Hand-over note after the visit to the safety service

The customer guards beaches, crowds and search areas. They want a quadcopter safety drone that carries aid to people, speaks to them and sends back a picture. They and similar services would take about 30 a year. It is a mid-priced professional tool: cost matters, but less than being ready when called.

What they need:
- Carry 6 kg of aid underneath, in packages up to 180 mm tall, besides the loudspeaker.
- Hover for 18 minutes on a charge, fully loaded, with a fifth of the charge left for landing.
- Stay under 25 kg at take-off, the limit of their permit.
- Travel in a vehicle bay 850 mm square and 600 mm high. One person makes it ready in five minutes without tools, often in gloves.
- Take off from a round mat 2.5 m across, with the blade tips inside its edge.
- Work outdoors from -10 to 40 °C and in light rain, and stand a clumsy landing on one side at full weight.
- Show the pilot a live forward view, hold position, and come home by itself if the radio link is lost. The pilot must be able to stop all motors.

What it must work with:
- Their battery packs: lithium polymer, six cells, 22.2 V, 16 Ah, 75 x 65 x 195 mm, 2 kg each, with XT90 plugs. Each aircraft gets two, and they are changed in the field.
- Their loudspeaker: 81 x 134 mm in front view, 138 mm deep, 0.7 kg, 12 V and 15 W. Two M4 threads in its underside lie 20 mm apart across and 24 mm apart front to back. Its power mustn't come out of the flight packs.

Processes and suppliers are open.

## Design

**Between the mat and the vehicle**

Mass comes first, because everything hangs on it. My budget is 14.8 kg with packs, loudspeaker and its battery. With a cautious count of the aluminium pieces it comes to 16.2 kg, so I size for 16.2 + 6 = 22.2 kg, or 54 N per rotor in hover.

The propeller sets the endurance. A 30 inch propeller, 770 mm over its spread tips, sweeps 0.466 m², so hover takes ideally 54.4^1.5 / √(2 x 1.225 x 0.466) = 376 W per rotor. At about 66% overall efficiency the four draw 2.28 kW. Both packs hold 710 Wh, and 80% of that lasts 15 minutes, not 18. A 36 inch propeller would cut the power by about a sixth and bring the time to nearly 18, if nothing grew heavier. But with the same 220 mm between discs its tips would span 1,604 + 914 = 2,518 mm, over the edge of the mat. Closer discs would bring them back onto it, but bigger blades and the motors to turn them would eat up part of the gain, and 18 minutes would still be missed. I keep 30 inches on a 1,400 mm motor diagonal, which spans 2,170 mm, and accept the shortfall at full load only if the buyer does.

Spread out, the aircraft is 1.76 m square, so the arms must come in. Removable arms would mean loose pieces and power contacts made anew on each call. Arms that fold down fail on height: the motor sits 380 mm beyond the hinge and the arm 404 mm above the ground, so a pod of 44 mm radius would end 20 mm below it. The arms therefore swing sideways by 132 degrees, each toward its neighbour's hinge. With the blades laid back along the arms this takes about 745 x 705 mm, and 498 mm in height.

**A hinge that carries flight loads**

A drive of this class gives 172 N of thrust at most, and I size the structure for that. At the hinge it bends the arm with 172 x 0.371 = 64 N m. A side latch could hold that, but its play grows with wear and nothing takes it up. I split a threaded barrel lengthwise instead: half belongs to the fork on the inner arm, half to the knuckle on the outer. A sleeve screws over both, and its cone wedges them onto the tube. The sleeve has 2 mm of travel in hand, which on a cone slope of 0.25 takes up 0.5 mm of radius. An O-ring in its lip rubs on the tube to keep it from shaking loose, with an estimated drag of 0.4 N m; a shaking test has to bear that out.

I estimate 50 MPa at the rounded root of the fork's tongue, still to be tested. That is about where printed nylon breaks, so fork and knuckle are turned and milled from 6061. The sleeve is mainly stretched round its girth, and is drawn as a PA12 print; its stress, and its creep at 40 °C, must be worked out before release. A 6 mm shoulder screw in bronze bushes is the pivot. When folded, a sprung barb on the neighbour's arm rest catches the pod.

Inboard is an octagonal 6063 tube, 40 mm across flats with a 1.5 mm wall. Its flats stop the arm from turning in its clamps. At the outer clamp it sees 172 x 0.554 = 95 N m, on a section modulus of about 1,880 mm³: 51 MPa. Outboard is a bought carbon tube, 35 x 32 mm. Where it leaves the knuckle, 53 N m on 1,268 mm³ gives 42 MPa. Its rivets sit at the sides, where vertical bending is least.

The body is two aluminium plates 54 mm apart, with split clamps between them. The plates take the arms' moment as push and pull, and the gap houses the electronics.

**From blade to arm**

Each rotor has an outer-rotor motor of 100 rpm per volt, without a gearbox. The drive takes 4.9 N m at 14 kg of thrust and 3,840 rpm. Hover at full load therefore needs 4.9 x 54 / 137 = 1.9 N m at about 2,400 rpm, against 2.6 N m lasting. At 3,840 rpm, its top speed, the drive still has 1.3 N m of its 6.2 N m peak in hand for speeding up. With this propeller 172 N would take about 4,300 rpm, so that is a load for the structure and not a working point.

Thrust goes from the hub through the bell cap to the shaft's head, then by a circlip into the lower of two 6901 bearings, and from its outer ring through a spacer and the upper outer ring into the motor base. The steel yoke is pressed on the aluminium cap for centring and bonded for torque, because frost loosens the press. On 725 mm² the bond sees 0.20 MPa at peak torque. Vanes under the cap draw air past the speed controller in the pod and drive it down through the windings.

A 54 g blade with its centre of mass some 0.19 m out pulls with 0.054 x 0.19 x 402² = 1.7 kN. Its M5 screw is held by the hub below and a strap above, so it works in double shear at about 60 MPa. PTFE washers and a disc spring give each pivot about 0.15 N m of drag, so folded blades stay put and spinning ones straighten themselves.

**Legs, load and supply**

Four struts of 19.05 x 1.5 mm tube lean out 20 degrees to foam-clad skids. I take a clumsy landing as 3 g straight down on one skid, or 327 N per leg; the bending that a sideways slide adds is still to be worked out. At the cross tube the lever is 72 mm: 23.6 N m on 337 mm³, 70 MPa. The strut that carries the loudspeaker has bolt holes at its most stressed fibres, and sees about the same at the upper one.

The tray holds both packs on a rubber pad, under two straps. The aid is lashed below to the two cross tubes, which leave 3 mm for a strap between them and the tray, with 197 mm from the ground to the lowest bolt ends. The loudspeaker sits on a bent bracket on the front right strut and has its own 11.1 V battery in a box on the tray.

I put the packs in series. At 44.4 V full-load hover takes 51 A; in parallel it would be 102 A, with four times the heat in the same wires. A power board carries the packs' XT90 sockets, shunts, a 200 A fuse and one outlet per arm. The flight controller holds the total to 90 A, enough to lift about 1.4 times the take-off weight, and allows 220 A for 3 s. Two power wires and a CAN cable run inside each arm, coiled in the inner tube with 75 mm of slack, of which the fold takes 55 at most. The satellite antennas stand on masts on the front arms, above the power wiring, and the radio whips hang beside the struts, clear of the metal plates.

**Making thirty**

Thirty a year pays for no mould. Flat pieces are laser-cut, and the bottom plate and tray get chamfered rims and slots where hands, straps and cables meet them. Two brackets are bent from 5052, which bends better than 6061-T6. Pods and clamps are milled, motor pieces and leg sockets turned first. The undercarriage's clamps, tees and saddles are printed in PA12, slit so that each cross bolt both pins its tube and closes the fitting on it. Stators, magnets, controllers, blades, carbon tubes, bearings and radios are bought.

Undercarriage, motors and inner arms are built apart. The body goes on the legs, the inner arms into their clamps, and the top plate closes them in. The outer arms follow, and their cables are joined while the pods are open. The power board slides in from the rear and comes out the same way; a key reaches its fuse from below. The flight controller goes in through the hatch. Propellers and hatch come last, after the motors have been tested.

**Against the brief**

- 6 kg of aid, 180 mm tall: height met, with 197 mm clear, or 192 with the skids' foam squashed until their tees touch the ground, and the rotors lift it; the lashing is to be tested.
- 18 minutes fully loaded: missed, about 15 without the parachute. It reaches 18 with roughly 3.5 kg of aid, less the parachute's mass. Nothing cheap closes the gap on 710 Wh. At the same 178 Wh/kg, larger packs would add 1.7 kg and, with a parachute of, say, 1 kg, bring the cautious count to 24.9 kg, too near the limit. So I ask the buyer: shorter flights or less aid?
- Under 25 kg: 20.8 kg by budget and 22.2 by the cautious count, both without the parachute; whether it stays under with it is to be weighed.
- Vehicle bay: met without the parachute, 745 x 705 x 498 mm. Above the hatch's screws, at 437 mm, the parachute has 163 mm of height; its fit is to be checked.
- 2.5 m mat: met, 2.17 m.
- Five minutes, no tools, gloves: no tools needed; the time, and the handling of sleeves, straps and plugs in gloves, are to be tested.
- Temperature, rain and one-sided landing: to be tested. The speed controllers are potted, but the pods have open air slots. Through a slotted hatch drops would fall straight on the power board, so the hatch is closed and laps 8 mm over its opening, and the plate round it has no open holes. The body is still open at the sides, so the board's live parts are sealed too: they are coated with silicone before the board goes in, with the sockets' contacts and the fuse's seats masked, and the bolted ends of the fuse get a cover of silicone that is peeled off and renewed with it. How warm the board then runs has to be tested.
- Live view, position hold, return and stop: the aircraft's equipment is provided; to be tested. The pilot's transmitter and screen aren't in the model yet and have to be chosen.
- Their packs and loudspeaker: met, with separate loudspeaker power; its loudness at 11.1 V is to be tested. Speaking to people: not met yet, as the loudspeaker gets power but no sound; an audio receiver and its lead must be added.
- Mid-range price: not costed.

Some weak spots remain, and the first two can't stay as they are. Four rotors can't spare one; six of the same drives and arms would add about 3.4 kg and, by the cautious count, break the 25 kg limit. A lost motor would drop 22 kg on a crowd, so before release a parachute that fires by itself and stops the motors must be added, within the 2.8 kg left and at about a minute of hover per kilogram. Its opening height has to be tested, and below it the aircraft must stay at least as far to the side of people as it flies high. No sensor reports a loose sleeve, so the pilot checks four by hand. Before release each arm needs a switch that keeps the motors from starting until its sleeve is screwed on to the last third of a turn. Where it grips shifts by up to 2 mm with wear, so that last bit stays a check by hand. Both needs are missed so far: the model has neither the parachute nor the sleeve switches. Still to be worked out are the parachute's size, mount and trigger, and a place at each hinge where a switch and its wire stay clear of the fold and don't weaken the fork. The packs have no protection board, so the aircraft must land at 3.5 V a cell. The 220 A peak is 110% of the fuse's rating; its maker's curve must be checked for 3 s of that in a warm body. With the tightest fit, a very hot yoke may yield slightly at its mouth; that eases the press, but the bond carries the torque. The centring may suffer, so the fit must be eased or the yoke made of stronger steel.

design.py (build123d, millimetres) builds the pieces and their assembly, and ends with product, the parts list, where each made piece names the folder of its shop programs. Its other words: bodies: what moves as one, the first standing still; joins: how the copies of a body hold; joints: a tree, each at 0 in the pose drawn; stops: copies that meet at the end of a range; followers: pushed along until they touch; cables: drawn only; order: each copy with the way it comes from, and how far; show: about six seconds of the product at work; limbs: a latch, tab or flap that bends as part of its piece; carries: the load of its use; yearly: how many are made in a year; spec: the ratings, loads, sizes and flows of such a product; drives: what moves each axis; tools: tool points with their payload; balances: it walks, flies, swims or balances; tolerances: datums, sizes and fits that matter, by piece. Part 1 of 4:

FILE: design.py
"""Folding heavy-lift quadcopter: 1400 mm motor diagonal, 30 inch folding propellers, 12-cell supply."""
import functools
import math

from build123d import *


# ---- Layout. Arms count from the rear right: rear right, rear left, front left, front right.
ARM_Z, MOTOR_R = 404, 700
ARM_ANGLES = (45, 135, 225, 315)
ROTOR_ANGLES = (159, 147, 68, 81)
SHEET, THICK_SHEET = 1.9, 3.04
CLEAR = {2: 2.4, 3: 3.4, 4: 4.5, 5: 5.5}  # clearance holes by screw size
PITCH = {2: 0.4, 3: 0.5, 4: 0.7, 5: 0.8}
PILOT = 2.3  # for 2.9 mm tapping screws
PRINT_PLAY = 0.3

# ---- Body. Outlines are corners (x, y, radius) of one quarter.
GAP = 54
FLOOR_Z, ROOF_Z = ARM_Z - GAP / 2, ARM_Z + GAP / 2
BELLY_Z = FLOOR_Z - THICK_SHEET
TOP_CORNERS = [(121, 32, 90), (132, 70, 30), (128, 91, 12), (91, 128, 12), (70, 132, 30), (32, 121, 90)]
BOTTOM_CORNERS = [(122, 26, 30), (132, 48, 20), (131, 88, 10), (90, 129, 60), (38, 151, 150)]  # sides and rear
HATCH_CORNERS = [(63, 12, 60), (67, 35, 12), (35, 67, 12), (12, 63, 60)]
HATCH_LAP, HATCH_SCREW = 8, (57, 29)
SPACER_D, SPACER_THREAD, SPACER_DRILL, EDGE = 6.35, 9, 11, 0.3
SPACER_CORNERS = [(104, 30), (42, 110)]  # the power board slides out between the rear two
AIR_SLOT, AIR_SLOT_YS = (46, 20), (-103, -73, -36, 0, 36, 73, 103)  # the first two give a key its way to the main fuse
GROMMET_AT, COAX_AT, GROMMET_HOLE, GROMMET_BORE, GROMMET_D, GROMMET_LIP = (110, -10), (90, 36), 12, 8, 16, 2
CLAMP_RS, CLAMP_BOLT_Y, TUBE_PIN_HOLE = (88, 146), 24.5, 3.2
CLAMP_W, CLAMP_T, CLAMP_SPLIT, CLAMP_CORNER, CLAMP_THREAD = 59, 8, 0.4, 3.3, 8
OCT, OCT_WALL, OCT_CORNER, OCT_FROM, OCT_TO = 40, 1.5, 5, 78, 308
COLLAR_R, COLLAR_D, COLLAR_T, COLLAR_ROUND = 156, 60, 10, 6

# ---- Hinge, in arm coordinates: x from the middle of the body outward, y toward the pin.
PIN_X, PIN_Y, JOINT_X, FOLD = 320, 24, 319, 131.55
FORK_FROM, FORK_D, FORK_LIP, FORK_LIP_D, FORK_COLLAR_D, CABLE_BORE, CABLE_FLARE = 255, 48, 4, 49.6, 50, 26, 1
FORK_SOCKET, FORK_MOUTH_D = 40.3, 44  # a glue line of 0.15 round the inner tube
RIVET_XS, RIVET_D, RIVET_HOLE, RIVET_SEAT, RIVET_FLAT = (268, 298), 4, 4.1, 23.5, 10
BUTTON_D, BUTTON_H, BUTTON_SEAT, BUTTON_SEAT_D = 14, 3, 22.8, 14.5  # the button on the socket is a stuck-on bumper
YOKE_FROM, YOKE_TO, YOKE_BACK, YOKE_BACK_Z, YOKE_SLOPE_Y, ROOT_ROUND = 312, 328, 35, 23, -12, 0.8
PIN_D, PIN_HOLE, RIB_GAP, RIB_GAP_DEEP, RIB_GAP_ZS, LEAD_IN = 6, 6.03, 5, 2, (-8, 0, 8), 0.6
LUG_IN, LUG_OUT, LUG_POCKET, LUG_FROM, LUG_TIP, LUG_FOOT, LUG_BLEND = 23.8, 30, 2.5, 301, 34, -5, 6.5
LUG_CORNERS = [(YOKE_FROM, -YOKE_BACK, 0), (YOKE_TO, -YOKE_BACK, 0), (YOKE_TO, LUG_TIP, 6), (LUG_FROM, LUG_TIP, 5), (LUG_FROM, 13, 4), (YOKE_FROM, 0, 6)]
LUG_WINDOWS, WINDOW_CORNER = [[(303.5, 31.5), (303.5, 25), (313, 26), (313.5, 31.5)], [(303.5, 23), (303.5, 14), (306, 11), (313.5, 20.5), (313, 24)],
                              [(307.5, 9.5), (314, 1.5), (318, 17), (315, 18.5)], [(316, 0), (326, 0), (326, 17.5), (320, 16.5)]], 1.3
RELIEF_X, RELIEF_Y, RELIEF_CORNER = 310, 15, 5  # room for the knuckle's eye
BARREL_D, SEAT_D, KNUCKLE_D, KNUCKLE_H, KNUCKLE_TO, KNUCKLE_BORE, KNUCKLE_ROOT_Y, SHELL_FROM = 47, 41, 15, 22.7, 392, 35.2, 6.5, 329
CONE_FROM, TONGUE_TO, CONE_D, TONGUE_EDGE, SHELL_GAP = 360, 370, 42, 1, 0.3
THREAD_PITCH, THREAD_H, THREAD_GAP, THREAD_ANGLE, THREAD_TURNS = 7, 1.5, 3.6, 60, 4  # the gap is the width of the groove's floor
THREAD_FROM, LAND_FROM, LAND_TO, LAND_RAMP = 334, 338.5, 356.5, 3.5
THREAD_FOOT, GROOVE_FOOT, SLEEVE_MOUTH = 0.5, 1.5, 1.7  # the sleeve's groove is open through to its cone, and its mouth is chamfered past the thread's root
SLEEVE_FROM, SLEEVE_TO, SLEEVE_D, SLEEVE_NECK_D, GRIP_TO, SLEEVE_TURNS = 330, 402, 56, 46, 382, 6
FLUTES, FLUTE_W, FLUTE_DEEP = 24, 3, 1
LIP_FROM, RING_X, RING_BORE, RING_CORD, RING_GROOVE_D, RING_GROOVE_W = 394.5, 398.2, 34, 3, 40.3, 4  # O-ring 34 x 3, squeezed 12%
BUSH_D, BUSH_BORE, BUSH_L, BUSH_FLANGE_D, BUSH_FLANGE, BUSH_SEAT = 9.03, 6.05, 10, 12, 1, 9
TUBE_RIVET_X, TUBE_RIVET_D, TUBE_RIVET_HOLE, TUBE_RIVET_SEAT, SINK_D, SINK_ANGLE = 381, 3.2, 3.3, 20.2, 6.7, 120  # under the sleeve
REST_W, REST_T, REST_PAD, REST_SCREW_ZS, REST_PAD_ZS, REST_THREAD, REST_DRILL = 12, 5, 1.5, (17, -15), (-9, 7), 8, 10
REST_FOOT_Z, REST_FOOT_T, REST_SAG, REST_REACH = -25.5, 3, 3, 70.5
BARB_Y, BARB_D, BARB_H, CATCH_D = -66, 8, 2.5, 7
TUBE_D, TUBE_BORE, TUBE_FROM, TUBE_SEAT = 35, 32, 322, 35.1

# ---- Pod, about the motor's axis at the height of the tube's.
POD_D, POD_TOP, POD_BOTTOM, POD_WALL, DECK_Z = 88.6, 9, -14, 2.5, 5.5
NECK_D, NECK_HALF, NECK_FROM, NECK_TO, NECK_BLEND, POD_BLEND = 43, 24.5, -92, -46, 8.2, 25
TUBE_END, CAP_TO, CAP_L, CAP_SPLIT, EAR_HALF, EAR_TOP, CAP_BLEND = -50, -68, 23.5, 0.5, 29, 8, 4.8
CAP_SCREWS = [(x, y) for x in (-86, -76) for y in (-25.5, 25.5)]
CROWN_FLAT_XS, CROWN_FLAT_W, CROWN_FLAT_Z, RIM_CHAMFER, RIM_FROM = (-81, -60), 10, 20, 0.8, -42  # flats on cap and neck; the rim's chamfer stops short of the neck
PASSAGE_D, PASSAGE_Z, DECK_HOLE = 15, -4.5, 21
POD_PIN, POD_PIN_Z, POD_PIN_SPOT = (-59, 0), -21, 7  # a screw from below clocks the pod on the tube
BOSS_R, BOSS_D, BOSS_BLEND, BOSS_THREAD, BOSS_DRILL = 39.5, 7, 5, 9, 11
ESC_D, ESC_Z, ESC_BOARD, ESC_SCREW_R, ESC_PAD_R, ESC_PAD_W = 71, -1, 1.6, 32.5, 25, 20
LEAD_X, LEAD_SLOT, LEAD_D, LEAD_YS, SEAL_T, SEAL_SQUEEZE = 36, (23, 10), 2.6, (-6.5, 0, 6.5), 5, 1.2  # the slot passes the motor's plug
MR60, MR60_X, MR60_L, MR60_NOSE = (20.5, 8), 8, 16, 7  # three-pole motor plug, and where it meets its socket
GH_PITCH, GH_T, GH_L, GH_DEEP, TERMINAL_X, TERMINAL_Y, LIGHT_PORT = 1.25, 3, 5.7, 3.5, -22, 7.5, (-27, 15)  # JST GH plugs and screw terminals
COVER_SEAT, COVER_BOTTOM, COVER_WALL, STUB_D, STUB_END = -17.5, -24.5, 2, 18, -69
COVER_BOSS_D, SCALLOP_W, DRAIN_D, COVER_RIB = 10, 6, 4, 3
INTAKE_RS, INTAKE_W, INTAKE_ARC, INTAKE_ANGLES = (17.5, 23.5, 29.5), 3, 60, (0, 270)
LIGHT_X, LIGHT_SIZE, LIGHT_CORNER, LIGHT_HOLE = -22, (16, 36, 9), 7, 6.5

BASE_Z, BASE_TOP, BASE_D, BASE_SCREW_R, BASE_THREAD, BASE_DRILL, PILOT_D = 8, 38.5, 59.92, 20, 12, 14.5, 60
WINDOW_R, WINDOW_W, WINDOW_ARC = 20.3, 10.4, 30
STATOR_D, STATOR_BORE, STATOR_Z, STACK, SLOTS, COIL_OVER = 81, 56, 16, 20, 36, 3
POLES, AIR_GAP, BOND = 40, 0.4, 0.06
BEARING_BORE, BEARING_D, BEARING_W, BEARING_ZS = 12, 24, 6, (BASE_Z + 0.2, 31)  # 6901; its seats are K7 and g5, drawn at nominal size
WAVE_D, WAVE_BORE, WAVE_T, WAVE_H = 18, 12.2, 0.2, 0.8  # wave spring washer, 1.4 high when free, 25 N as fitted
YOKE_BORE, YOKE_Z, YOKE_TOP = 85.6, 11, 41
SPIGOT_PILOT, SPIGOT_PRESS, SPIGOT_RAMP, SPIGOT_BOND = 1.5, 0.06, 0.3, 0.1  # the cap's pilot is pressed into the yoke; the land below it has a glue line of 0.05
BELL_CEILING, BELL_TOP, BELL_BORE, PRESS = 42, 48, 14, 0.04
VANES, VANE_T, VANE_Z, FAN_EYE_R, FAN_R, FAN_CORNER = 8, 2, 40.5, 20, 40.5, 3.3  # pushed down, the rotor bottoms on its bearings before the vanes reach the winding
SHAFT_END, HEAD_D, HEAD_H, SHIM, GROOVE_D, GROOVE_W = 4, 17, 3, 0.5, 11.5, 1.1  # groove for circlip DIN 471 12 x 1

# ---- Propeller
PROP_R, PIVOT_R, BLADE_RANGE = 385, 40, (-93.3, 93.3)  # each way, a blade's root meets an ear of the hub
HUB_T, HUB_D, HUB_END_D, HUB_SCREW_R, HUB_BLEND, RISER_W, STOP_AT, STOP_D = 6, 40, 20, 15.5, 5, 12, (24.5, 11.5), 10
ROOT_D, ROOT_T, WASHER_T, WASHER_D, PIVOT_D, PIVOT_BORE = 20, 8, 1, 19, 8, 5.1
DISC_D, DISC_BORE, DISC_T, DISC_FREE, DISC_FITTED = 16, 8.2, 0.4, 0.9, 0.6  # disc spring DIN 2093 C 16, 140 N as fitted
HUB_TOP, HUB_RECESS = BELL_TOP + HUB_T, BELL_TOP + HEAD_H + 0.3
STACK_TOP = HUB_TOP + ROOT_T + 2 * WASHER_T
STRAP_Z = STACK_TOP + SHIM + DISC_FITTED
STRAP_WAIST, STRAP_SLOT = 15, (19, 16, 5)  # slot: place, length, width
# From the pivot outward: distance, leading edge y and z, trailing edge y and z, thickness.
BLADE_ROWS = [(3, 8.5, 0, -8.5, 0, 7.5), (16, 10, 0.5, -10, -0.5, 7), (32, 15, 3.5, -26, -8, 6.5), (52, 22, 8.5, -46, -16.5, 5.7), (85, 27, 9.5, -44, -13.5, 5), (135, 27.5, 8.5, -39, -9, 4.5),
              (195, 23.5, 7, -32.5, -5, 3.7), (255, 18.5, 6, -25, -1.5, 3), (305, 14.5, 5.5, -18.5, 1, 2.2), (335, 11.5, 5.3, -14.5, 2.5, 1.7), (PROP_R - PIVOT_R, -3, 4, -12.5, 3, 0.9)]

# ---- Undercarriage. A leg's frame stands on the skid's axis, z up the strut, x outward.
SKID_X, SKID_L, FOAM_D, FOAM_BORE, FOAM_L = 242, 514, 38, 18.5, 178
SKID_Z = FOAM_D / 2
LEAN, STRUT_Y, LEG_D, LEG_WALL, STRUT_L = 20, 63, 19.05, 1.5, 350
SIN, COS = math.sin(math.radians(LEAN)), math.cos(math.radians(LEAN))
LEG_L = (BELLY_Z - SKID_Z) / COS
SOCKET_X = SKID_X - LEG_L * SIN
SOCKET_HEAD_D, SOCKET_HEAD, SOCKET_D, SOCKET_L, SOCKET_BORE, SOCKET_BOLT, SOCKET_THREAD, SOCKET_DRILL = 34, 16, 23.6, 52, 19.1, 38, 8.5, 10.5
SLIT, SOCKET_SLIT_TO, TEE_SLIT_FROM, TRAY_CLAMP_SLITS = 1.5, -20, 17, (-8, -18)  # each cross bolt draws a slit shut
SOCKET_SCREWS = [(6, -9.5), (6, 9.5), (-10, 0)]
STRUT_FROM = LEG_L - SOCKET_HEAD - STRUT_L
FITTING_D, FITTING_BORE, BOLT_PAD_D, BOLT_SEAT, NUT_SEAT = 27, LEG_D + PRINT_PLAY, 10, 14.2, 13.3  # seats: from the tube's axis
TEE_L, TEE_H, TEE_BOLT = 36, 41, 30
TRAY_Z, SADDLE_D, SADDLE_W, SADDLE_X, TRAY_BOLT_X, CROSS_L = 232, 25, 14, 45, 136, 306
CROSS_Z = TRAY_Z - SHEET - SADDLE_D / 2
CROSS_AT = (CROSS_Z - SKID_Z) / COS
CROSS_X = SKID_X - CROSS_AT * SIN
TRAY_CLAMP_SPAN, TRAY_CLAMP_BOLT, TRAY_CLAMP_REACH = (-18, 34), 24, 44
TRAY_CORNERS = [(148, 108, 20), (130, 136, 20), (120, 174, 20), (50, 161, 200)]  # rear
AERIAL_D, AERIAL_L, AERIAL_BASE, AERIAL_Y, AERIAL_TOP = 10, 205, 45, 26, 343  # a whip before the front left strut
HOLDER_Z, HOLDER_H, HOLDER_WALL, HOLDER_WEB, HOLDER_SCREW_Y = 312, 14, 2.5, 13, 16
TRAY_SLOT, TRAY_SLOT_XS, TRAY_SLOT_YS = (30, 8), (-57, -19, 19, 57), (-88, -42, -26, -10, 6, 22, 38, 88)

# ---- Load
PACK, PACK_X, PACK_FRONT, PACK_CAP, PAD_T = (75, 195, 65), 38.5, -106, 24, 5
PACK_Z = TRAY_Z + PAD_T
BAND_YS, BAND_W, BAND_T, BUCKLE_Z = (-85, 38), 20, 1.2, 30
BAND_SLOT_W, PAD_WINDOW, PAD_HOLE = 3, (44, 90, 8), 12
BOX, BOX_X, BOX_FRONT, BOX_WALL, BOX_CORNER, LID_T = (40, 96, 84), 99.5, -110, 2, 4, 3
BOX_SCREWS = [(x, z) for x in (-15, 15) for z in (5, 79)]
BOX_PEGS, PEG_D, PEG_H, BOX_BOSS_D, BOX_BOSS_L = [(0, 20), (0, 70)], 6, 3, 8, 14
BOX_RECESS = (-14, 14, 34, 74)
METER, METER_Z, TERMINAL_XS, TERMINAL_Z, TERMINAL_HOLE = (19, 40), 54, (-9.5, 9.5), 13, 8.2
TERMINAL_D, TERMINAL_L, TERMINAL_HEAD, TERMINAL_NUT, TERMINAL_NUT_H, BANANA_H = 8, 14, 2.5, 10, 2.5, 6
CELLS = (20, 68, 57)
TIE_W, TIE_T, TIE_YS = 4.8, 1.3, (-103, -28)
SPEAKER_U, SPEAKER_W, SPEAKER_FRONT, SPEAKER_JOINT, SPEAKER_WAIST, SPEAKER_REAR = 50, 108, -128, -106, -45, 10
SPEAKER_PANEL, SPEAKER_CASE, SPEAKER_BACK, SPEAKER_CORNER = (81, 134), (72, 128), (46, 120), 13
SPEAKER_SCREWS = [(38, -STRUT_Y - 12), (58, -STRUT_Y + 12)]
SPEAKER_KNOBS, SPEAKER_BUTTON, SPEAKER_JACK = [(60, 77), (60, 58)], (38, 106), (40, 52)
SHELF_W = SPEAKER_W - SPEAKER_CASE[1] / 2
BRACKET_W, BRACKET_TOP, BRACKET_REACH, BRACKET_BOLTS, BRACKET_BEND, SHEET_CORNER = 60, 160, 70, (80, 145), 3.5, 5

BOARD_W, BOARD_FRONT, BOARD_REAR, BOARD_T, BOARD_LIFT, BOARD_HOLE, BOARD_CORNER, POST_FLATS = 76, -113, 100, 2, 20, 3.2, 3, 5.5
BOARD_Z = FLOOR_Z + BOARD_LIFT
BOARD_TOP = BOARD_Z + BOARD_T
BOARD_SCREWS = [(x, y) for x in (-33, 33) for y in (-74, 0, 93)]
INLET_X, INLET_Y, OUTLET_R = 26.5, -91, 20  # where the pins of the XT90 and XT60 sockets stand; a pack's plug has 22 mm for a finger above and below
XT90, XT60, XT90_PITCH, XT60_PITCH, XT90_HOLE, XT60_HOLE = (21, 10), (15.6, 8.2), 10.9, 7.2, 3.8, 2.7
FC_PORT, LOAD_PORTS, RADIO_PORT, LOAD_PITCH = (-19, 93), ((-3, 93), (9, 93)), (21, 93), 3.96
FUSE_BOLTS, FUSE_HOLE, FUSE_L, FUSE_TAB, FUSE_BODY = [(-8, y) for y in AIR_SLOT_YS[:2]], 5.3, 41, 0.8, (12, 16, 8)  # MIDI fuse, two M5 at 30 mm
STUD_D, STUD_H, STUD_SPIGOT_D, STUD_SPIGOT, STUD_HOLE, FUSE_WASHER = 12, 5, 7, 3, 7.1, (5.3, 11, 1.2)
FUSE_Z = BOARD_Z - STUD_H - FUSE_TAB
DAMPER_AT, DAMPER_D, DAMPER_H, DAMPER_STUD, DAMPER_THREAD, DAMPER_LIFT = (47, 12), 12, 18, 4.5, 7, 15
DECK_CORNERS, DECK_WINDOW, DECK_WINDOW_Y = [(54, 18, 6), (26, 46, 6)], (26, 28, 5), 22
FC, RADIO, RECEIVER, RADIO_X, COAX_PORT, COAX_NOSE = (44, 85, 16), (28, 50, 11), (26, 44, 12), 84, (6, 7), 1.2
FC_Z = FLOOR_Z + DAMPER_LIFT + DAMPER_H + SHEET
CAMERA, CAMERA_Y, CAMERA_Z, CRADLE_W, CRADLE_H, CRADLE_SCREW_Y, CRADLE_BEND = (25, 20, 22), -134, 18, 20, 25, 5, 2
MAST_R, MAST_D, MAST_WALL, MAST_Z, MAST_L, FOOT_W, FOOT_WALL, FOOT_EAR_Z = 193, 7.938, 1, 23, 62, 10, 2.5, -28
MAST_SEAT, EAR_W, FOOT_SLIT, EYE_Y, EYE_Z, EYE_D, EYE_T = 12, 10, 1.6, 29, 9, 5, 2
ANTENNA_D, ANTENNA_Z, ANTENNA_H = 61, 82, 12

LOW = (Align.CENTER, Align.CENTER, Align.MIN)
CUT = Mode.SUBTRACT


# ---- Helpers
def polar(r, angle):
    return r * math.cos(math.radians(angle)), r * math.sin(math.radians(angle))


def fourfold(x, y):
    return [(x, y), (-x, y), (-x, -y), (x, -y)]


def on_arms(r, y):
    """The point (r, y) of each arm, in the body's plan."""
    return [polar(math.hypot(r, y), a + math.degrees(math.atan2(y, r))) for a in ARM_ANGLES]


def rounded(corners):
    """A polygon of (x, y, radius) corners."""
    with BuildSketch() as sketch:
        Polygon(*[c[:2] for c in corners], align=None)
        for x, y, r in corners:
            if r:
                fillet(sketch.vertices().sort_by_distance((x, y, 0))[0], r)
    return sketch.sketch


def quartered(corners):
    """The outline whose first quarter has these corners."""
    half = corners + [(-x, y, r) for x, y, r in reversed(corners)]
    return rounded(half + [(-x, -y, r) for x, y, r in half])


def octagon(flats, corner=0):
    return rounded([(*polar(flats / 2 / math.cos(math.pi / 8), 22.5 + 45 * k), corner) for k in range(8)])


def section(points):
    """A half section (r, z) to revolve about z."""
    with BuildSketch(Plane.XZ) as sketch:
        Polygon(*points, align=None)
    return sketch.sketch


def across(x):
    """The plane square to an arm at x."""
    return Plane.YZ.offset(x)


def facing(y):
    """The plane at y whose normal points to the front."""
    return Plane.XZ.offset(-y)


def rod(d, z0, z1, at=((0, 0),), mode=Mode.ADD, on=Plane.XY):
    """Cylinders from z0 to z1 over the plane, in the part that is being built."""
    with Locations(*[on.location * Pos(x, y, z0) for x, y in at]):
        Cylinder(d / 2, z1 - z0, align=LOW, mode=mode)


def open_edges(plate):
    """The rim and the slots of a plate, on both faces: what hands, straps and cables meet."""
    return [edge for face in plate.faces().filter_by(Plane.XY) for edge in face.edges() if not edge.is_closed]


def block(x0, x1, y0, y1, z0, z1, mode=Mode.ADD):
    with Locations(((x0 + x1) / 2, (y0 + y1) / 2, z0)):
        Box(x1 - x0, y1 - y0, z1 - z0, align=LOW, mode=mode)


SPACER_HOLES = [p for c in SPACER_CORNERS for p in fourfold(*c)]
HATCH_HOLES = fourfold(*HATCH_SCREW)
CLAMP_BOLTS, TUBE_PIN = [(r, y) for r in CLAMP_RS for y in (-CLAMP_BOLT_Y, CLAMP_BOLT_Y)], (CLAMP_RS[0], 0)
CLAMP_HOLES = [p for bolt in (*CLAMP_BOLTS, TUBE_PIN) for p in on_arms(*bolt)]
CLAMP_EARS = [(-CLAMP_BOLT_Y, 0), (CLAMP_BOLT_Y, 0)]
LEG_SPOTS = [(s, y) for s in (1, -1) for y in (-STRUT_Y, STRUT_Y)]
SOCKET_HOLES = [(s * (SOCKET_X + dx), s * (y + dy)) for s, y in LEG_SPOTS for dx, dy in SOCKET_SCREWS]
GROMMETS = [(s * GROMMET_AT[0], GROMMET_AT[1]) for s in (-1, 1)]
COAX_GROMMETS = [(s * COAX_AT[0], s * COAX_AT[1]) for s in (-1, 1)]
CRADLE_HOLES = [(0, CAMERA_Y + s * CRADLE_SCREW_Y) for s in (-1, 1)]
TRAY_HOLES = fourfold(TRAY_BOLT_X, STRUT_Y) + fourfold(SADDLE_X, STRUT_Y)
BASE_SCREWS = [polar(BASE_SCREW_R, 45 + 90 * k) for k in range(4)]
COVER_SCREWS = [polar(BOSS_R, 45 + 90 * k) for k in range(4)]
ESC_SCREWS = [polar(ESC_SCREW_R, 45 + 90 * k) for k in range(4)]
HUB_SCREWS = [polar(HUB_SCREW_R, 45 + 90 * k) for k in range(4)]
PIVOTS = [(-PIVOT_R, 0), (PIVOT_R, 0)]
FOLDED_POD = Pos(PIN_X, PIN_Y) * Rot(0, 0, FOLD) * Pos(MOTOR_R - PIN_X, -PIN_Y)
BARB_UNDER_POD = (FOLDED_POD.inverse() * Rot(0, 0, 90) * Pos(PIN_X, BARB_Y)).position
CATCH_AT = (BARB_UNDER_POD.X, BARB_UNDER_POD.Y + BARB_D / 2 - (COVER_BOTTOM - REST_FOOT_Z) - CATCH_D / 2)  # the hole's edge lies on the barb's flank


# ---- Body
def make_top_plate():
    with BuildPart() as plate:
        with BuildSketch():
            add(quartered(TOP_CORNERS))
            add(quartered(HATCH_CORNERS), mode=CUT)
            with Locations(*CLAMP_HOLES, *SPACER_HOLES):
                Circle(CLEAR[3] / 2, mode=CUT)
        extrude(amount=SHEET)
    return plate.part


def make_hatch():
    """It lies on the top plate and laps over the opening, to keep rain off the power board."""
    with BuildPart() as hatch:
        with BuildSketch():
            add(quartered(HATCH_CORNERS))
            offset(amount=HATCH_LAP)
            with Locations(*HATCH_HOLES):
                Circle(CLEAR[3] / 2, mode=CUT)
        extrude(amount=SHEET)
    return hatch.part


def bottom_plate_blank():
    with BuildSketch() as blank:
        add(quartered(BOTTOM_CORNERS))
        with Locations(*SOCKET_HOLES):
            Circle(CLEAR[4] / 2, mode=CUT)
        with Locations(*CLAMP_HOLES, *SPACER_HOLES, *HATCH_HOLES, *BOARD_SCREWS, *fourfold(*DAMPER_AT), *CRADLE_HOLES):
            Circle(CLEAR[3] / 2, mode=CUT)
        with Locations(*GROMMETS, *COAX_GROMMETS):
            Circle(GROMMET_HOLE / 2, mode=CUT)
        with Locations(*[(0, y) for y in AIR_SLOT_YS]):  # air for the power board
            SlotOverall(*AIR_SLOT, mode=CUT)
    return blank.sketch


def make_bottom_plate():
    with BuildPart() as plate:
        extrude(bottom_plate_blank(), THICK_SHEET)
        chamfer(open_edges(plate), EDGE)
    return plate.part


def tapped_spacer(length):
    with BuildPart() as spacer:
        rod(SPACER_D, 0, length)
        chamfer(spacer.edges().filter_by(GeomType.CIRCLE), EDGE)
        rod(3, 0, SPACER_THREAD, mode=CUT)
        rod(3, length - SPACER_THREAD, length, mode=CUT)
        rod(3 - PITCH[3], 0, SPACER_DRILL, mode=CUT)
        rod(3 - PITCH[3], length - SPACER_DRILL, length, mode=CUT)
    return spacer.part


def make_spacer():
    return tapped_spacer(GAP)


def make_hatch_spacer():
    """It ends level with the top plate's upper face, on which the hatch lies."""
    return tapped_spacer(GAP + SHEET)


def root_clamp_outline():
    with BuildSketch() as outline:
        with Locations((0, (GAP / 2 + CLAMP_SPLIT) / 2)):
            RectangleRounded(CLAMP_W, GAP / 2 - CLAMP_SPLIT, 1)
        add(octagon(OCT, CLAMP_CORNER), mode=CUT)
    return outline.sketch


def make_root_cap():
    """Upper half of a split clamp. The screw in the middle pins the tube."""
    with BuildPart() as cap:
        extrude(root_clamp_outline(), CLAMP_T / 2, both=True)
        rod(CLEAR[3], -GAP / 2, 0, CLAMP_EARS, CUT, Plane.XZ)
        rod(3, -GAP / 2, 0, mode=CUT, on=Plane.XZ)
    return cap.part


def make_root_saddle():
    """Lower half, tapped for the cap's screws and for the bottom plate's."""
    with BuildPart() as saddle:
        extrude(root_clamp_outline(), CLAMP_T / 2, both=True)
        rod(3 - PITCH[3], -GAP / 2, 0, CLAMP_EARS, CUT, Plane.XZ)
        rod(3, -CLAMP_SPLIT - CLAMP_THREAD, 0, CLAMP_EARS, CUT, Plane.XZ)
        rod(3, -GAP / 2, CLAMP_THREAD - GAP / 2, CLAMP_EARS, CUT, Plane.XZ)
        rod(3, -GAP / 2, 0, mode=CUT, on=Plane.XZ)
    return saddle.part


def make_inner_tube():
    with BuildPart() as tube:
        with BuildSketch(across(OCT_FROM)):
            add(octagon(OCT, OCT_CORNER))
            add(octagon(OCT - 2 * OCT_WALL, OCT_CORNER - OCT_WALL), mode=CUT)
        extrude(amount=OCT_TO - OCT_FROM)
        rod(TUBE_PIN_HOLE, -OCT, OCT, [TUBE_PIN], CUT)
        rod(RIVET_HOLE, 0, OCT, [(x, 0) for x in RIVET_XS], CUT)
        rod(RIVET_HOLE, -OCT, OCT, [(x, 0) for x in RIVET_XS], CUT, Plane.XZ)
    return tube.part


def make_root_collar():
    with BuildPart() as collar:
        rod(COLLAR_D, 0, COLLAR_T, on=across(0))
        fillet(collar.edges().filter_by(GeomType.CIRCLE).sort_by(Axis.X)[-1], COLLAR_ROUND)
        extrude(across(0) * octagon(OCT + PRINT_PLAY, OCT_CORNER), COLLAR_T, mode=CUT)
    return collar.part


THREAD_R, CONE_SLOPE = BARREL_D / 2 + THREAD_H, (BARREL_D - CONE_D) / 2 / (TONGUE_TO - CONE_FROM)
LAND_PROFILE = [(BARREL_D / 2, LAND_TO + THREAD_H), (THREAD_R, LAND_TO), (THREAD_R, LAND_FROM), (BARREL_D / 2, LAND_FROM - LAND_RAMP)]


def cone_at(radius):
    """The point of the locking cone that has this radius."""
    return radius, CONE_FROM + (BARREL_D / 2 - radius) / CONE_SLOPE


def thread_turn(play, foot):
    """One right-handed turn of the sleeve's trapezoidal thread, about z. Its flanks run on by foot below the barrel's skin."""
    r, flank, half = BARREL_D / 2, math.tan(math.radians(THREAD_ANGLE / 2)), (THREAD_PITCH - THREAD_GAP) / 2 + play
    root, crest = half + flank * foot, half - flank * (THREAD_H + play)
    with BuildPart() as turn:
        with BuildSketch(Plane.XZ):
            Polygon((r - foot, -root), (THREAD_R + play, -crest), (THREAD_R + play, crest), (r - foot, root), align=None)
        with BuildLine():
            Helix(THREAD_PITCH, THREAD_PITCH, r)
        sweep(is_frenet=True)
    return turn.part


def thread_place(k):
    return Pos(0, 0, THREAD_FROM + k * THREAD_PITCH) * Rot(0, 0, 45)


@functools.cache
def threaded_barrel():
    """The thread and cone that tongue and knuckle share, half each. It is rounded where it leaves the shoulder."""
    r, turn = BARREL_D / 2, thread_turn(0, THREAD_FOOT)
    with BuildPart() as land:
        revolve(section([(r - THREAD_H, LAND_FROM - 2 * LAND_RAMP), (THREAD_R + THREAD_H, LAND_FROM + LAND_RAMP), (THREAD_R + THREAD_H, LAND_TO - THREAD_H), (r - THREAD_H, LAND_TO + 2 * THREAD_H)]), Axis.Z)
    with BuildPart() as barrel:
        revolve(Plane.XZ * rounded([(0, YOKE_TO - 1, 0), (THREAD_R, YOKE_TO - 1, 0), (THREAD_R, YOKE_TO, 0), (r, YOKE_TO, ROOT_ROUND), (r, CONE_FROM, 0), (*cone_at(SEAT_D / 2), 0), (0, cone_at(SEAT_D / 2)[1], 0)]), Axis.Z)
        for k in range(THREAD_TURNS):
            add(thread_place(k) * turn & land.part)
    return across(0) * barrel.part


def yoke_view():
    half = [(-YOKE_BACK, YOKE_BACK_Z, 1), (YOKE_SLOPE_Y, LUG_OUT, 6), (LUG_TIP, LUG_OUT, 0)]  # the lugs slope down to the back
    return rounded(half + [(y, -z, r) for y, z, r in reversed(half)])


def lug_foot_view():
    with BuildSketch() as view:
        Circle(FORK_COLLAR_D / 2)
        with Locations(((LUG_FOOT + LUG_TIP) / 2, 0)):
            Rectangle(LUG_TIP - LUG_FOOT, 2 * LUG_OUT)
        fillet([v for v in view.vertices() if abs(v.X - LUG_FOOT) < 0.01 and abs(v.Y) < LUG_OUT - 1], LUG_BLEND)
    return view.sketch


def knuckle_room():
    """Between the lugs, seen along the arm."""
    return rounded([(-TONGUE_EDGE, -LUG_IN, LUG_BLEND), (FORK_D, -LUG_IN, 0), (FORK_D, LUG_IN, 0), (-TONGUE_EDGE, LUG_IN, LUG_BLEND)])


def eye_room():
    """Between the lugs, seen from the pin's side."""
    return facing(RELIEF_Y) * rounded([(RELIEF_X, -LUG_IN, RELIEF_CORNER), (YOKE_TO, -LUG_IN, 0), (YOKE_TO, LUG_IN, 0), (RELIEF_X, LUG_IN, RELIEF_CORNER)])


def lug_windows():
    return [rounded([(x, y, WINDOW_CORNER) for x, y in window]) for window in LUG_WINDOWS]


FORK_PROFILE = [(FORK_LIP_D / 2, FORK_FROM), (FORK_LIP_D / 2, FORK_FROM + FORK_LIP), (FORK_D / 2, FORK_FROM + FORK_LIP + 2), (FORK_D / 2, LUG_FROM)]
FORK_MOUTH = [(FORK_MOUTH_D / 2, FORK_FROM), (FORK_MOUTH_D / 2 - 3, FORK_FROM + 3)]
FORK_BORE = [(TUBE_SEAT / 2 + LEAD_IN, TONGUE_TO), (TUBE_SEAT / 2, TONGUE_TO - LEAD_IN), (TUBE_SEAT / 2, JOINT_X), (CABLE_BORE / 2 + CABLE_FLARE, JOINT_X), (CABLE_BORE / 2, JOINT_X - CABLE_FLARE), (CABLE_BORE / 2, OCT_TO)]
FLAT_FROM, BUTTON_X = RIVET_XS[1] - RIVET_FLAT / 2, sum(RIVET_XS) / 2


def make_hinge_fork():
    """Its tongue lies on the outer tube and carries the flight moment: 65 N m at most, 50 MPa in the rounded root."""
    with BuildPart() as lug_plan:
        extrude(rounded(LUG_CORNERS), LUG_OUT, both=True)
        block(LUG_FROM, YOKE_TO, -YOKE_BACK, RIVET_SEAT, -RIVET_SEAT, RIVET_SEAT)
    with BuildPart() as yoke:
        extrude(across(YOKE_FROM) * yoke_view(), YOKE_TO - YOKE_FROM, dir=(1, 0, 0))
        extrude(across(LUG_FROM) * lug_foot_view(), YOKE_FROM - LUG_FROM)
        add(lug_plan.part, mode=Mode.INTERSECT)
    with BuildPart() as tongue:
        add(threaded_barrel())
        block(YOKE_TO, TONGUE_TO, -FORK_D, -TONGUE_EDGE, -FORK_D, FORK_D, Mode.INTERSECT)
    with BuildPart() as fork:
        revolve(across(0) * section([(0, FORK_FROM), *FORK_PROFILE, (0, LUG_FROM)]), Axis.X)
        add([yoke.part, tongue.part])
        extrude(across(JOINT_X) * knuckle_room(), YOKE_TO - JOINT_X, dir=(1, 0, 0), mode=CUT)
        extrude(eye_room(), FORK_D, dir=(0, 1, 0), mode=CUT)
        block(FLAT_FROM, YOKE_FROM + RELIEF_CORNER, RIVET_SEAT, FORK_D, -LUG_IN, LUG_IN, CUT)
        for z in (LUG_OUT - LUG_POCKET, -LUG_OUT):
            for window in lug_windows():
                extrude(Plane.XY.offset(z) * window, LUG_POCKET, dir=(0, 0, 1), mode=CUT)
        for x in RIVET_XS:  # flats for the rivets' heads
            block(x - RIVET_FLAT / 2, x + RIVET_FLAT / 2, -RIVET_FLAT, RIVET_FLAT, RIVET_SEAT, LUG_OUT, CUT)
            for side in (-1, 1):
                block(x - RIVET_FLAT / 2, x + RIVET_FLAT / 2, *sorted((side * RIVET_SEAT, side * FORK_D)), -RIVET_FLAT, RIVET_FLAT, CUT)
        block(FLAT_FROM, LUG_FROM, -RIVET_FLAT, RIVET_FLAT, -LUG_OUT, -RIVET_SEAT, CUT)
        rod(BUTTON_SEAT_D, BUTTON_SEAT, LUG_OUT, [(BUTTON_X, 0)], CUT)
        extrude(across(FORK_FROM) * octagon(FORK_SOCKET, OCT_CORNER), OCT_TO - FORK_FROM, mode=CUT)
        for profile in (FORK_MOUTH, FORK_BORE):
            revolve(across(0) * section([(0, profile[0][1]), *profile, (0, profile[-1][1])]), Axis.X, mode=CUT)
        rod(PIN_HOLE, -LUG_OUT, LUG_OUT, [(PIN_X, PIN_Y)], CUT)
        rod(RIVET_HOLE, 0, FORK_D, [(x, 0) for x in RIVET_XS], CUT)
        rod(RIVET_HOLE, -FORK_D, FORK_D, [(x, 0) for x in RIVET_XS], CUT, Plane.XZ)
        rod(3, YOKE_BACK - REST_THREAD, YOKE_BACK, [(PIN_X, z) for z in REST_SCREW_ZS], CUT, Plane.XZ)
        rod(3 - PITCH[3], YOKE_BACK - REST_DRILL, YOKE_BACK, [(PIN_X, z) for z in REST_SCREW_ZS], CUT, Plane.XZ)
    return fork.part


def make_fork_button():
    with BuildPart() as button:
        revolve(section([(0, 0), (BUTTON_D / 2, 0), (0.42 * BUTTON_D, -BUTTON_H), (0, -BUTTON_H)]), Axis.Z)
    return button.part


EYE_R = KNUCKLE_D / 2
EYE_FLAT = EYE_R * math.sqrt(2)  # where the eye's two 45 degree flats cross its axes


def eye_outline():
    """The knuckle's eye in plan, from the shoulder round to the end face."""
    with BuildSketch() as outline:
        with BuildLine():
            ends = [(YOKE_TO, PIN_Y + EYE_FLAT - (YOKE_TO - PIN_X)), (PIN_X + EYE_R - EYE_FLAT, PIN_Y - EYE_R)]
            arc = CenterArc((PIN_X, PIN_Y), EYE_R, 45, 180)
            Polyline(arc @ 1, ends[1], (JOINT_X, PIN_Y - EYE_R), (JOINT_X, KNUCKLE_ROOT_Y), (YOKE_TO, KNUCKLE_ROOT_Y), ends[0], arc @ 0)
        make_face()
    return outline.sketch


KNUCKLE_PROFILE = [(SEAT_D / 2 - LEAD_IN, KNUCKLE_TO), (SEAT_D / 2, KNUCKLE_TO - LEAD_IN), cone_at(SEAT_D / 2)]
KNUCKLE_INSIDE = [(KNUCKLE_BORE / 2 + LEAD_IN, KNUCKLE_TO), (KNUCKLE_BORE / 2, KNUCKLE_TO - LEAD_IN), (KNUCKLE_BORE / 2, TUBE_FROM), (CABLE_BORE / 2, TUBE_FROM), (CABLE_BORE / 2, JOINT_X + CABLE_FLARE), (CABLE_BORE / 2 + CABLE_FLARE, JOINT_X)]
SHELL_Y, SHELL_TO = SHELL_GAP - TONGUE_EDGE, TONGUE_TO + 2 * SHELL_GAP
SINK_SLOPE = math.tan(math.radians(SINK_ANGLE / 2))
SINK_TIP = TUBE_RIVET_SEAT - SINK_D / 2 / SINK_SLOPE


def make_hinge_knuckle():
    """A half shell opposite the tongue, and beyond it a ring round the outer tube. Two rivets through the ring set the motor upright."""
    with BuildPart() as shell:
        block(SHELL_FROM, KNUCKLE_TO, SHELL_Y, FORK_D, -FORK_D, FORK_D)
        block(SHELL_TO, KNUCKLE_TO, -FORK_D, SHELL_Y, -FORK_D, FORK_D)
        block(YOKE_TO, SHELL_FROM, KNUCKLE_ROOT_Y, FORK_D, -KNUCKLE_H, KNUCKLE_H)
    with BuildPart() as knuckle:
        add(threaded_barrel())
        revolve(across(0) * section([(0, KNUCKLE_TO), *KNUCKLE_PROFILE, (0, KNUCKLE_PROFILE[-1][1])]), Axis.X)
        add(shell.part, mode=Mode.INTERSECT)
        extrude(eye_outline(), KNUCKLE_H, both=True)
        with Locations(*[(PIN_X, PIN_Y + EYE_R, z) for z in RIB_GAP_ZS]):  # ribs on the eye's back
            Box(KNUCKLE_D + 2, 2 * RIB_GAP_DEEP, RIB_GAP, mode=CUT)
        revolve(across(0) * section([(0, KNUCKLE_TO), *KNUCKLE_INSIDE, (0, JOINT_X)]), Axis.X, mode=CUT)
        rod(BUSH_SEAT, -KNUCKLE_H, KNUCKLE_H, [(PIN_X, PIN_Y)], CUT)
        rod(TUBE_RIVET_HOLE, -SEAT_D, SEAT_D, [(TUBE_RIVET_X, 0)], CUT, Plane.XZ)
        with Locations(*[Pos(TUBE_RIVET_X, 0, 0) * Rot(a, 0, 0) * Pos(0, 0, SINK_TIP) for a in (-90, 90)]):
            Cone(0, 3 * SINK_SLOPE, 3, align=LOW, mode=CUT)
    return knuckle.part


def make_lock_sleeve():
    """About z. Its cone wedges tongue and knuckle onto the tube, with 2 mm of travel in hand for tolerance and wear."""
    bore, neck, lip, r = BARREL_D / 2 + PRINT_PLAY, SEAT_D / 2 + PRINT_PLAY, TUBE_D / 2 + PRINT_PLAY, SLEEVE_D / 2
    with BuildPart() as sleeve:
        revolve(section([(bore + SLEEVE_MOUTH, SLEEVE_FROM), (r - 1, SLEEVE_FROM), (r, SLEEVE_FROM + 1), (r, GRIP_TO - 2), (r - 1, GRIP_TO + 1), (SLEEVE_NECK_D / 2, GRIP_TO + 7),
                         (SLEEVE_NECK_D / 2, SLEEVE_TO - 1), (SLEEVE_NECK_D / 2 - 1, SLEEVE_TO), (lip, SLEEVE_TO), (lip, LIP_FROM), (neck, LIP_FROM), cone_at(neck),
                         cone_at(bore), (bore, SLEEVE_FROM + SLEEVE_MOUTH)]), Axis.Z)
        rod(RING_GROOVE_D, RING_X - RING_GROOVE_W / 2, RING_X + RING_GROOVE_W / 2, mode=CUT)
        groove = thread_turn(PRINT_PLAY, GROOVE_FOOT)
        for k in range(-1, THREAD_TURNS):  # it runs on past the barrel's, so that it never bottoms, and ends open in the cone
            with Locations(thread_place(k)):
                add(groove, mode=CUT)
        with BuildSketch(Plane.XY.offset(SLEEVE_FROM + 3)):
            with PolarLocations(r, FLUTES):
                RectangleRounded(2 * FLUTE_DEEP, FLUTE_W, 0.8)
        extrude(amount=GRIP_TO - SLEEVE_FROM + 4, mode=CUT)
    return sleeve.part


def make_sleeve_ring():
    """Fitted with silicone grease, it presses with 110 N and drags with 0.4 N m, three times what shaking asks; off its thread the sleeve slides with 22 N."""
    with BuildPart() as ring:
        Torus((RING_BORE + RING_CORD) / 2, RING_CORD / 2)
    return ring.part


BUSH_PROFILE = [(BUSH_D / 2 - 0.3, -BUSH_L), (BUSH_D / 2, -BUSH_L + 0.3), (BUSH_D / 2, 0), (BUSH_FLANGE_D / 2, 0), (BUSH_FLANGE_D / 2, BUSH_FLANGE)]


def make_hinge_bush():
    with BuildPart() as bush:
        revolve(section([(BUSH_BORE / 2, -BUSH_L), *BUSH_PROFILE, (BUSH_BORE / 2, BUSH_FLANGE)]), Axis.Z)
    return bush.part

def make_arm_rest():
    """The neighbour's folded pod lies against its pad. Its foot is a spring, whose barb snaps into the pod's cover and holds with about 20 N."""
    face, low = -YOKE_BACK - REST_T, REST_FOOT_Z - REST_SAG
    bend = BARB_Y + BARB_D
    with BuildPart() as rest:
        with BuildSketch(across(PIN_X - REST_W / 2)):
            add(rounded([(-YOKE_BACK, YOKE_BACK_Z, 0), (face, YOKE_BACK_Z, 2), (face, low, 2), (face - 6, low, 8), (bend, REST_FOOT_Z, 8), (-REST_REACH, REST_FOOT_Z, 0), (-REST_REACH, REST_FOOT_Z - REST_FOOT_T, 1),
                         (bend, REST_FOOT_Z - REST_FOOT_T, 8), (face - 6, low - REST_FOOT_T, 8), (-20, low - REST_FOOT_T, 1), (-20, REST_FOOT_Z - 2.4, 0), (-YOKE_BACK, -YOKE_BACK_Z - 0.4, 0)]))
        extrude(amount=REST_W)
        block(PIN_X - REST_W / 2, PIN_X + REST_W / 2, face - REST_PAD, face, *REST_PAD_ZS)
        with Locations((PIN_X, BARB_Y, REST_FOOT_Z)):
            Cone(BARB_D / 2, BARB_D / 2 - BARB_H, BARB_H, align=LOW)
        rod(CLEAR[3], 0, -face, [(PIN_X, z) for z in REST_SCREW_ZS], CUT, Plane.XZ)
        rod(6.4, YOKE_BACK + 3, 1 - face, [(PIN_X, z) for z in REST_SCREW_ZS], CUT, Plane.XZ)
    return rest.part


def make_outer_tube():
    """Its three holes are drilled in one jig, so that they clock the pod to the hinge."""
    with BuildPart() as tube:
        rod(TUBE_D, TUBE_FROM, MOTOR_R + TUBE_END, on=across(0))
        rod(TUBE_BORE, TUBE_FROM, MOTOR_R + TUBE_END, mode=CUT, on=across(0))
        rod(TUBE_PIN_HOLE, -TUBE_D, 0, [(MOTOR_R + POD_PIN[0], 0)], CUT)
        rod(TUBE_RIVET_HOLE, -TUBE_D, TUBE_D, [(TUBE_RIVET_X, 0)], CUT, Plane.XZ)
    return tube.part


# ---- Pod
def pod_plan():
    with BuildSketch() as plan:
        Circle(POD_D / 2)
        half = [(-20, NECK_HALF, 0), (CAP_TO + 3, NECK_HALF, 7), (CAP_TO - 3, EAR_HALF, 5), (NECK_FROM, EAR_HALF, 3)]
        add(rounded(half + [(x, -y, r) for x, y, r in reversed(half)]))
        fillet([v for v in plan.vertices() if abs(math.hypot(v.X, v.Y) - POD_D / 2) < 0.01 and v.X < 0], POD_BLEND)
    return plan.sketch


def pod_end_view():
    with BuildSketch() as view:
        Circle(NECK_D / 2)
        with Locations((0, (POD_TOP + POD_BOTTOM) / 2)):
            Rectangle(POD_D + 2, POD_TOP - POD_BOTTOM)
        fillet([v for v in view.vertices() if abs(v.X) < NECK_HALF], NECK_BLEND)
    return view.sketch


def pod_room():
    with BuildSketch() as room:
        Circle(POD_D / 2 - POD_WALL)
        with Locations(*COVER_SCREWS):
            Circle(BOSS_D / 2, mode=CUT)
        fillet([v for v in room.vertices() if min(abs(v.X), abs(v.Y)) > 10 and math.hypot(v.X, v.Y) > BOSS_R], BOSS_BLEND)
    return room.sketch


def lead_slot(grow=0):
    with BuildSketch() as slot:
        with Locations((LEAD_X, 0)):
            SlotOverall(LEAD_SLOT[0] + grow, LEAD_SLOT[1] + grow, rotation=90)
    return slot.sketch


def crown_flat(x):
    block(x - CROWN_FLAT_W / 2, x + CROWN_FLAT_W / 2, -NECK_D, NECK_D, CROWN_FLAT_Z, NECK_D, CUT)


def make_pod_housing():
    r = NECK_D / 2
    with BuildPart() as rim:
        block(RIM_FROM, POD_D, -POD_D, POD_D, POD_TOP - RIM_CHAMFER, POD_TOP)
        extrude(Plane.XY.offset(POD_TOP - RIM_CHAMFER) * pod_plan(), RIM_CHAMFER, taper=45, mode=CUT)
    with BuildPart() as pod:
        extrude(pod_plan(), r + 1, both=True)
        extrude(across(NECK_FROM) * pod_end_view(), POD_D - NECK_FROM, mode=Mode.INTERSECT)
        block(NECK_TO, POD_D, -POD_D, POD_D, POD_TOP, r + 1, CUT)
        block(NECK_TO, POD_D, -POD_D, POD_D, -r - 1, POD_BOTTOM, CUT)
        block(NECK_FROM, CAP_TO, -POD_D, POD_D, -CAP_SPLIT, r + 1, CUT)
        add(rim.part, mode=CUT)
        crown_flat(CROWN_FLAT_XS[1])
        extrude(Plane.XY.offset(POD_BOTTOM) * pod_room(), DECK_Z - POD_BOTTOM, mode=CUT)
        rod(TUBE_SEAT, NECK_FROM, TUBE_END, mode=CUT, on=across(0))
        rod(POD_PIN_SPOT, -r, POD_PIN_Z, [POD_PIN], CUT)
        rod(PASSAGE_D, TUBE_END, -30, [(0, PASSAGE_Z)], CUT, across(0))
        rod(PILOT_D, BASE_Z, POD_TOP, mode=CUT)  # pilot for the motor base
        rod(DECK_HOLE, DECK_Z, POD_TOP, mode=CUT)
        rod(CLEAR[4], DECK_Z, POD_TOP, BASE_SCREWS, CUT)
        extrude(base_windows(), POD_TOP, dir=(0, 0, 1), mode=CUT)  # cooling air, on into the motor base
        extrude(lead_slot(), POD_TOP, mode=CUT)
        rod(3, DECK_Z, POD_TOP, ESC_SCREWS, CUT)
        rod(3, -r, 0, [*CAP_SCREWS, POD_PIN], CUT)
        rod(3, POD_BOTTOM, POD_BOTTOM + BOSS_THREAD, COVER_SCREWS, CUT)
        rod(3 - PITCH[3], POD_BOTTOM, POD_BOTTOM + BOSS_DRILL, COVER_SCREWS, CUT)
    return pod.part


def pod_cap_outline():
    with BuildSketch() as outline:
        Circle(NECK_D / 2)
        RectangleRounded(2 * EAR_HALF, 2 * EAR_TOP, 0.6)
        fillet([v for v in outline.vertices() if abs(v.X) < NECK_D / 2 and v.Y > 0], CAP_BLEND)
        Circle(TUBE_D / 2, mode=CUT)
        with Locations((0, CAP_SPLIT)):
            Rectangle(3 * EAR_HALF, NECK_D, align=(Align.CENTER, Align.MAX), mode=CUT)
    return outline.sketch


def make_pod_cap():
    with BuildPart() as cap:
        extrude(across(NECK_FROM) * pod_cap_outline(), CAP_L)
        crown_flat(CROWN_FLAT_XS[0])
        rod(CLEAR[3], 0, NECK_D, CAP_SCREWS, CUT)
    return cap.part


def make_pod_cover():
    r, s, w = POD_D / 2, STUB_D / 2, COVER_WALL
    with BuildPart() as hollow:
        revolve(section([(0, POD_BOTTOM), (0, STUB_END + w), (s - w - 0.5, STUB_END + w), (s - w, COVER_BOTTOM + w), (r - 10, COVER_BOTTOM + w + 0.8), (r - 3, POD_BOTTOM - 3), (r - POD_WALL, POD_BOTTOM)]), Axis.Z)
        rod(COVER_BOSS_D, COVER_BOTTOM, POD_BOTTOM, COVER_SCREWS, CUT)
        with Locations(Pos(0, 0, COVER_BOTTOM - STUB_D / 2) * Rot(0, 0, 45)):  # two ribs lead a knock on the stub to the screws
            Box(POD_D, COVER_RIB, STUB_D + 2, align=LOW, mode=CUT)
            Box(COVER_RIB, POD_D, STUB_D + 2, align=LOW, mode=CUT)
    with BuildPart() as cover:
        revolve(Plane.XZ * rounded([(0, POD_BOTTOM, 0), (0, STUB_END, 0), (s - 0.5, STUB_END, 2), (s, COVER_BOTTOM, 3), (r - 9, COVER_BOTTOM, 10), (r - 1, POD_BOTTOM - 4, 4), (r, POD_BOTTOM, 0)]), Axis.Z)
        add(hollow.part, mode=CUT)
        with BuildSketch(Plane.XY.offset(COVER_SEAT)):  # scallops for the screw heads
            with PolarLocations(BOSS_R + SCALLOP_W / 2, 4, 45):
                SlotCenterToCenter(SCALLOP_W, SCALLOP_W)
        extrude(amount=COVER_BOTTOM - COVER_SEAT, mode=CUT)
        rod(CLEAR[3], COVER_BOTTOM, POD_BOTTOM, COVER_SCREWS, CUT)
        rod(DRAIN_D, STUB_END, STUB_END + 2 * w, mode=CUT)
        rod(LIGHT_HOLE, COVER_BOTTOM, POD_BOTTOM, [(LIGHT_X, 0)], CUT)  # for the light's plug
        rod(CATCH_D, COVER_BOTTOM, POD_BOTTOM, [CATCH_AT], CUT)
        with BuildSketch(Plane.XY.offset(COVER_BOTTOM)):  # air intakes
            for radius in INTAKE_RS:
                for angle in INTAKE_ANGLES:
                    SlotArc(Edge.make_circle(radius, start_angle=angle - INTAKE_ARC / 2, end_angle=angle + INTAKE_ARC / 2), INTAKE_W)
        extrude(amount=2 * w, dir=(0, 0, 1), mode=CUT)
    return cover.part


def make_lead_seal():
    """Guards the phase leads in the deck's slot, and keeps the warm air from turning back. It is slit to go round them"""
    with BuildPart() as seal:
        with BuildSketch():
            add(lead_slot(SEAL_SQUEEZE))
            with Locations(*[(LEAD_X, y) for y in LEAD_YS]):
                Circle(LEAD_D / 2 + 0.1, mode=CUT)
                Rectangle(LEAD_SLOT[1], 0.8, align=(Align.MAX, Align.CENTER), mode=CUT)
        extrude(amount=SEAL_T)
    return seal.part


def make_cable_bush():
    """Lines the cables' passage from the tube into the pod"""
    with BuildPart() as bush:
        r, bore = PASSAGE_D / 2, PASSAGE_D / 2 - 1.25
        revolve(section([(bore, 1), (r + 1.5, 1), (r + 1.5, 0), (r - 0.04, 0), (r - 0.04, -9), (r + 0.5, -9), (r - 0.3, -11), (bore, -11)]), Axis.Z)
        block(-r - 1, r + 1, -1, 1, -11, -2, CUT)  # slits free the four barbs
        block(-1, 1, -r - 1, r + 1, -11, -2, CUT)
    return bush.part


def make_light():
    with BuildPart() as light:
        with BuildSketch():
            RectangleRounded(*LIGHT_SIZE[:2], LIGHT_CORNER)
        extrude(amount=-LIGHT_SIZE[2])
        fillet(light.faces().sort_by(Axis.Z)[0].edges(), 4)
    return light.part


MR60_Z, TERMINAL_AXIS = ESC_Z - MR60[1] / 2, ESC_Z - 3.5
CAN_PORT, LAMP_PORT = Plane((TERMINAL_X, 0, TERMINAL_AXIS), (0, 1, 0), (-1, 0, 0)), Plane((*LIGHT_PORT, ESC_Z - 5), (1, 0, 0), (0, 0, -1))


def mr60_outline(inset=0):
    """Keyed: one end is round, and the other square."""
    w, h = MR60[0] / 2 - inset, MR60[1] / 2 - inset
    return rounded([(-w, -h, h - 0.5), (w, -h, 2), (w, h, 2), (-w, h, h - 0.5)])


def gh_outline(poles, grip=0):
    """Keyed by its latch."""
    with BuildSketch() as outline:
        Rectangle((poles + 1) * GH_PITCH - grip, GH_T - grip)
        with Locations((0, GH_T / 2)):
            Rectangle(2, 1.6)
    return outline.sketch


def make_speed_controller():
    """Round board. Its switches are potted in four heat spreaders, which are screwed with thermal paste to the pod's deck; the air passes between them."""
    with BuildPart() as esc:
        with BuildSketch(Plane.XY.offset(ESC_Z)):
            with PolarLocations(ESC_PAD_R, 4, 45):
                Rectangle(ESC_D, ESC_PAD_W, align=(Align.MIN, Align.CENTER))
            Circle(ESC_D / 2, mode=Mode.INTERSECT)
        extrude(amount=DECK_Z - ESC_Z)
        rod(ESC_D, ESC_Z, ESC_Z + ESC_BOARD)
        block(LEAD_X - 7, ESC_D, -MR60[0] / 2, MR60[0] / 2, ESC_Z, DECK_Z, CUT)  # way for the phase leads
        rod(10, -13, 13, [(y, ESC_Z - 4.8) for y in (-17, 17)], on=across(-6))  # capacitors
        block(-5, 5, -5, 5, ESC_Z, ESC_Z + ESC_BOARD + 1.4)  # processor
        block(MR60_X - 14, MR60_X, -MR60[0] / 2, MR60[0] / 2, ESC_Z - MR60[1], ESC_Z)
        extrude(across(MR60_X) * (Pos(0, MR60_Z) * mr60_outline(1)), MR60_NOSE + 0.5, dir=(-1, 0, 0), mode=CUT)
        block(TERMINAL_X, TERMINAL_X + 7, -TERMINAL_Y - 3, TERMINAL_Y + 3, ESC_Z - 7, ESC_Z)  # plus and minus terminals, with the CAN socket between them
        rod(4.5, ESC_Z - 9, ESC_Z, [(TERMINAL_X + 3.5, s * TERMINAL_Y) for s in (-1, 1)])
        block(TERMINAL_X + 3.1, TERMINAL_X + 3.9, -MR60[0] / 2, MR60[0] / 2, ESC_Z - 9, ESC_Z - 8, CUT)
        block(LIGHT_PORT[0] - 3, LIGHT_PORT[0] + 3, LIGHT_PORT[1] - 3.2, LIGHT_PORT[1] + 3.2, LAMP_PORT.origin.Z, ESC_Z)
        for port, poles in ((CAN_PORT, 4), (LAMP_PORT, 2)):
            extrude(port * gh_outline(poles, 0.02), -GH_DEEP, mode=CUT)
        rod(CLEAR[3], ESC_Z, DECK_Z, ESC_SCREWS, CUT)
    return esc.part


def make_motor_plug():
    with BuildPart() as plug:
        extrude(across(0) * mr60_outline(), MR60_L, dir=(1, 0, 0))
        extrude(across(0) * mr60_outline(0.99), MR60_NOSE, dir=(-1, 0, 0))  # its nose is gripped by the socket
    return plug.part


def make_signal_plug(poles):
    with BuildPart() as plug:
        extrude(Plane.XY.offset(-GH_DEEP) * gh_outline(poles), GH_L)
    return plug.part


# ---- Motor
BASE_PROFILE = [(BASE_D / 2 - 0.3, BASE_Z), (BASE_D / 2, BASE_Z + 0.3), (BASE_D / 2, STATOR_Z), ((STATOR_BORE - BOND) / 2, STATOR_Z),
                ((STATOR_BORE - BOND) / 2, BASE_TOP - 0.8), ((STATOR_BORE - BOND) / 2 - 0.8, BASE_TOP)]
BASE_BORE = [(BEARING_D / 2 + 0.3, BASE_Z), (BEARING_D / 2, BASE_Z + 0.3), (BEARING_D / 2, BEARING_ZS[1] + BEARING_W), (DECK_HOLE / 2, BEARING_ZS[1] + BEARING_W), (DECK_HOLE / 2, BASE_TOP)]


def base_windows():
    with BuildSketch() as windows:
        for k in range(4):
            SlotArc(Edge.make_circle(WINDOW_R, start_angle=90 * k - WINDOW_ARC / 2, end_angle=90 * k + WINDOW_ARC / 2), WINDOW_W)
    return windows.sketch
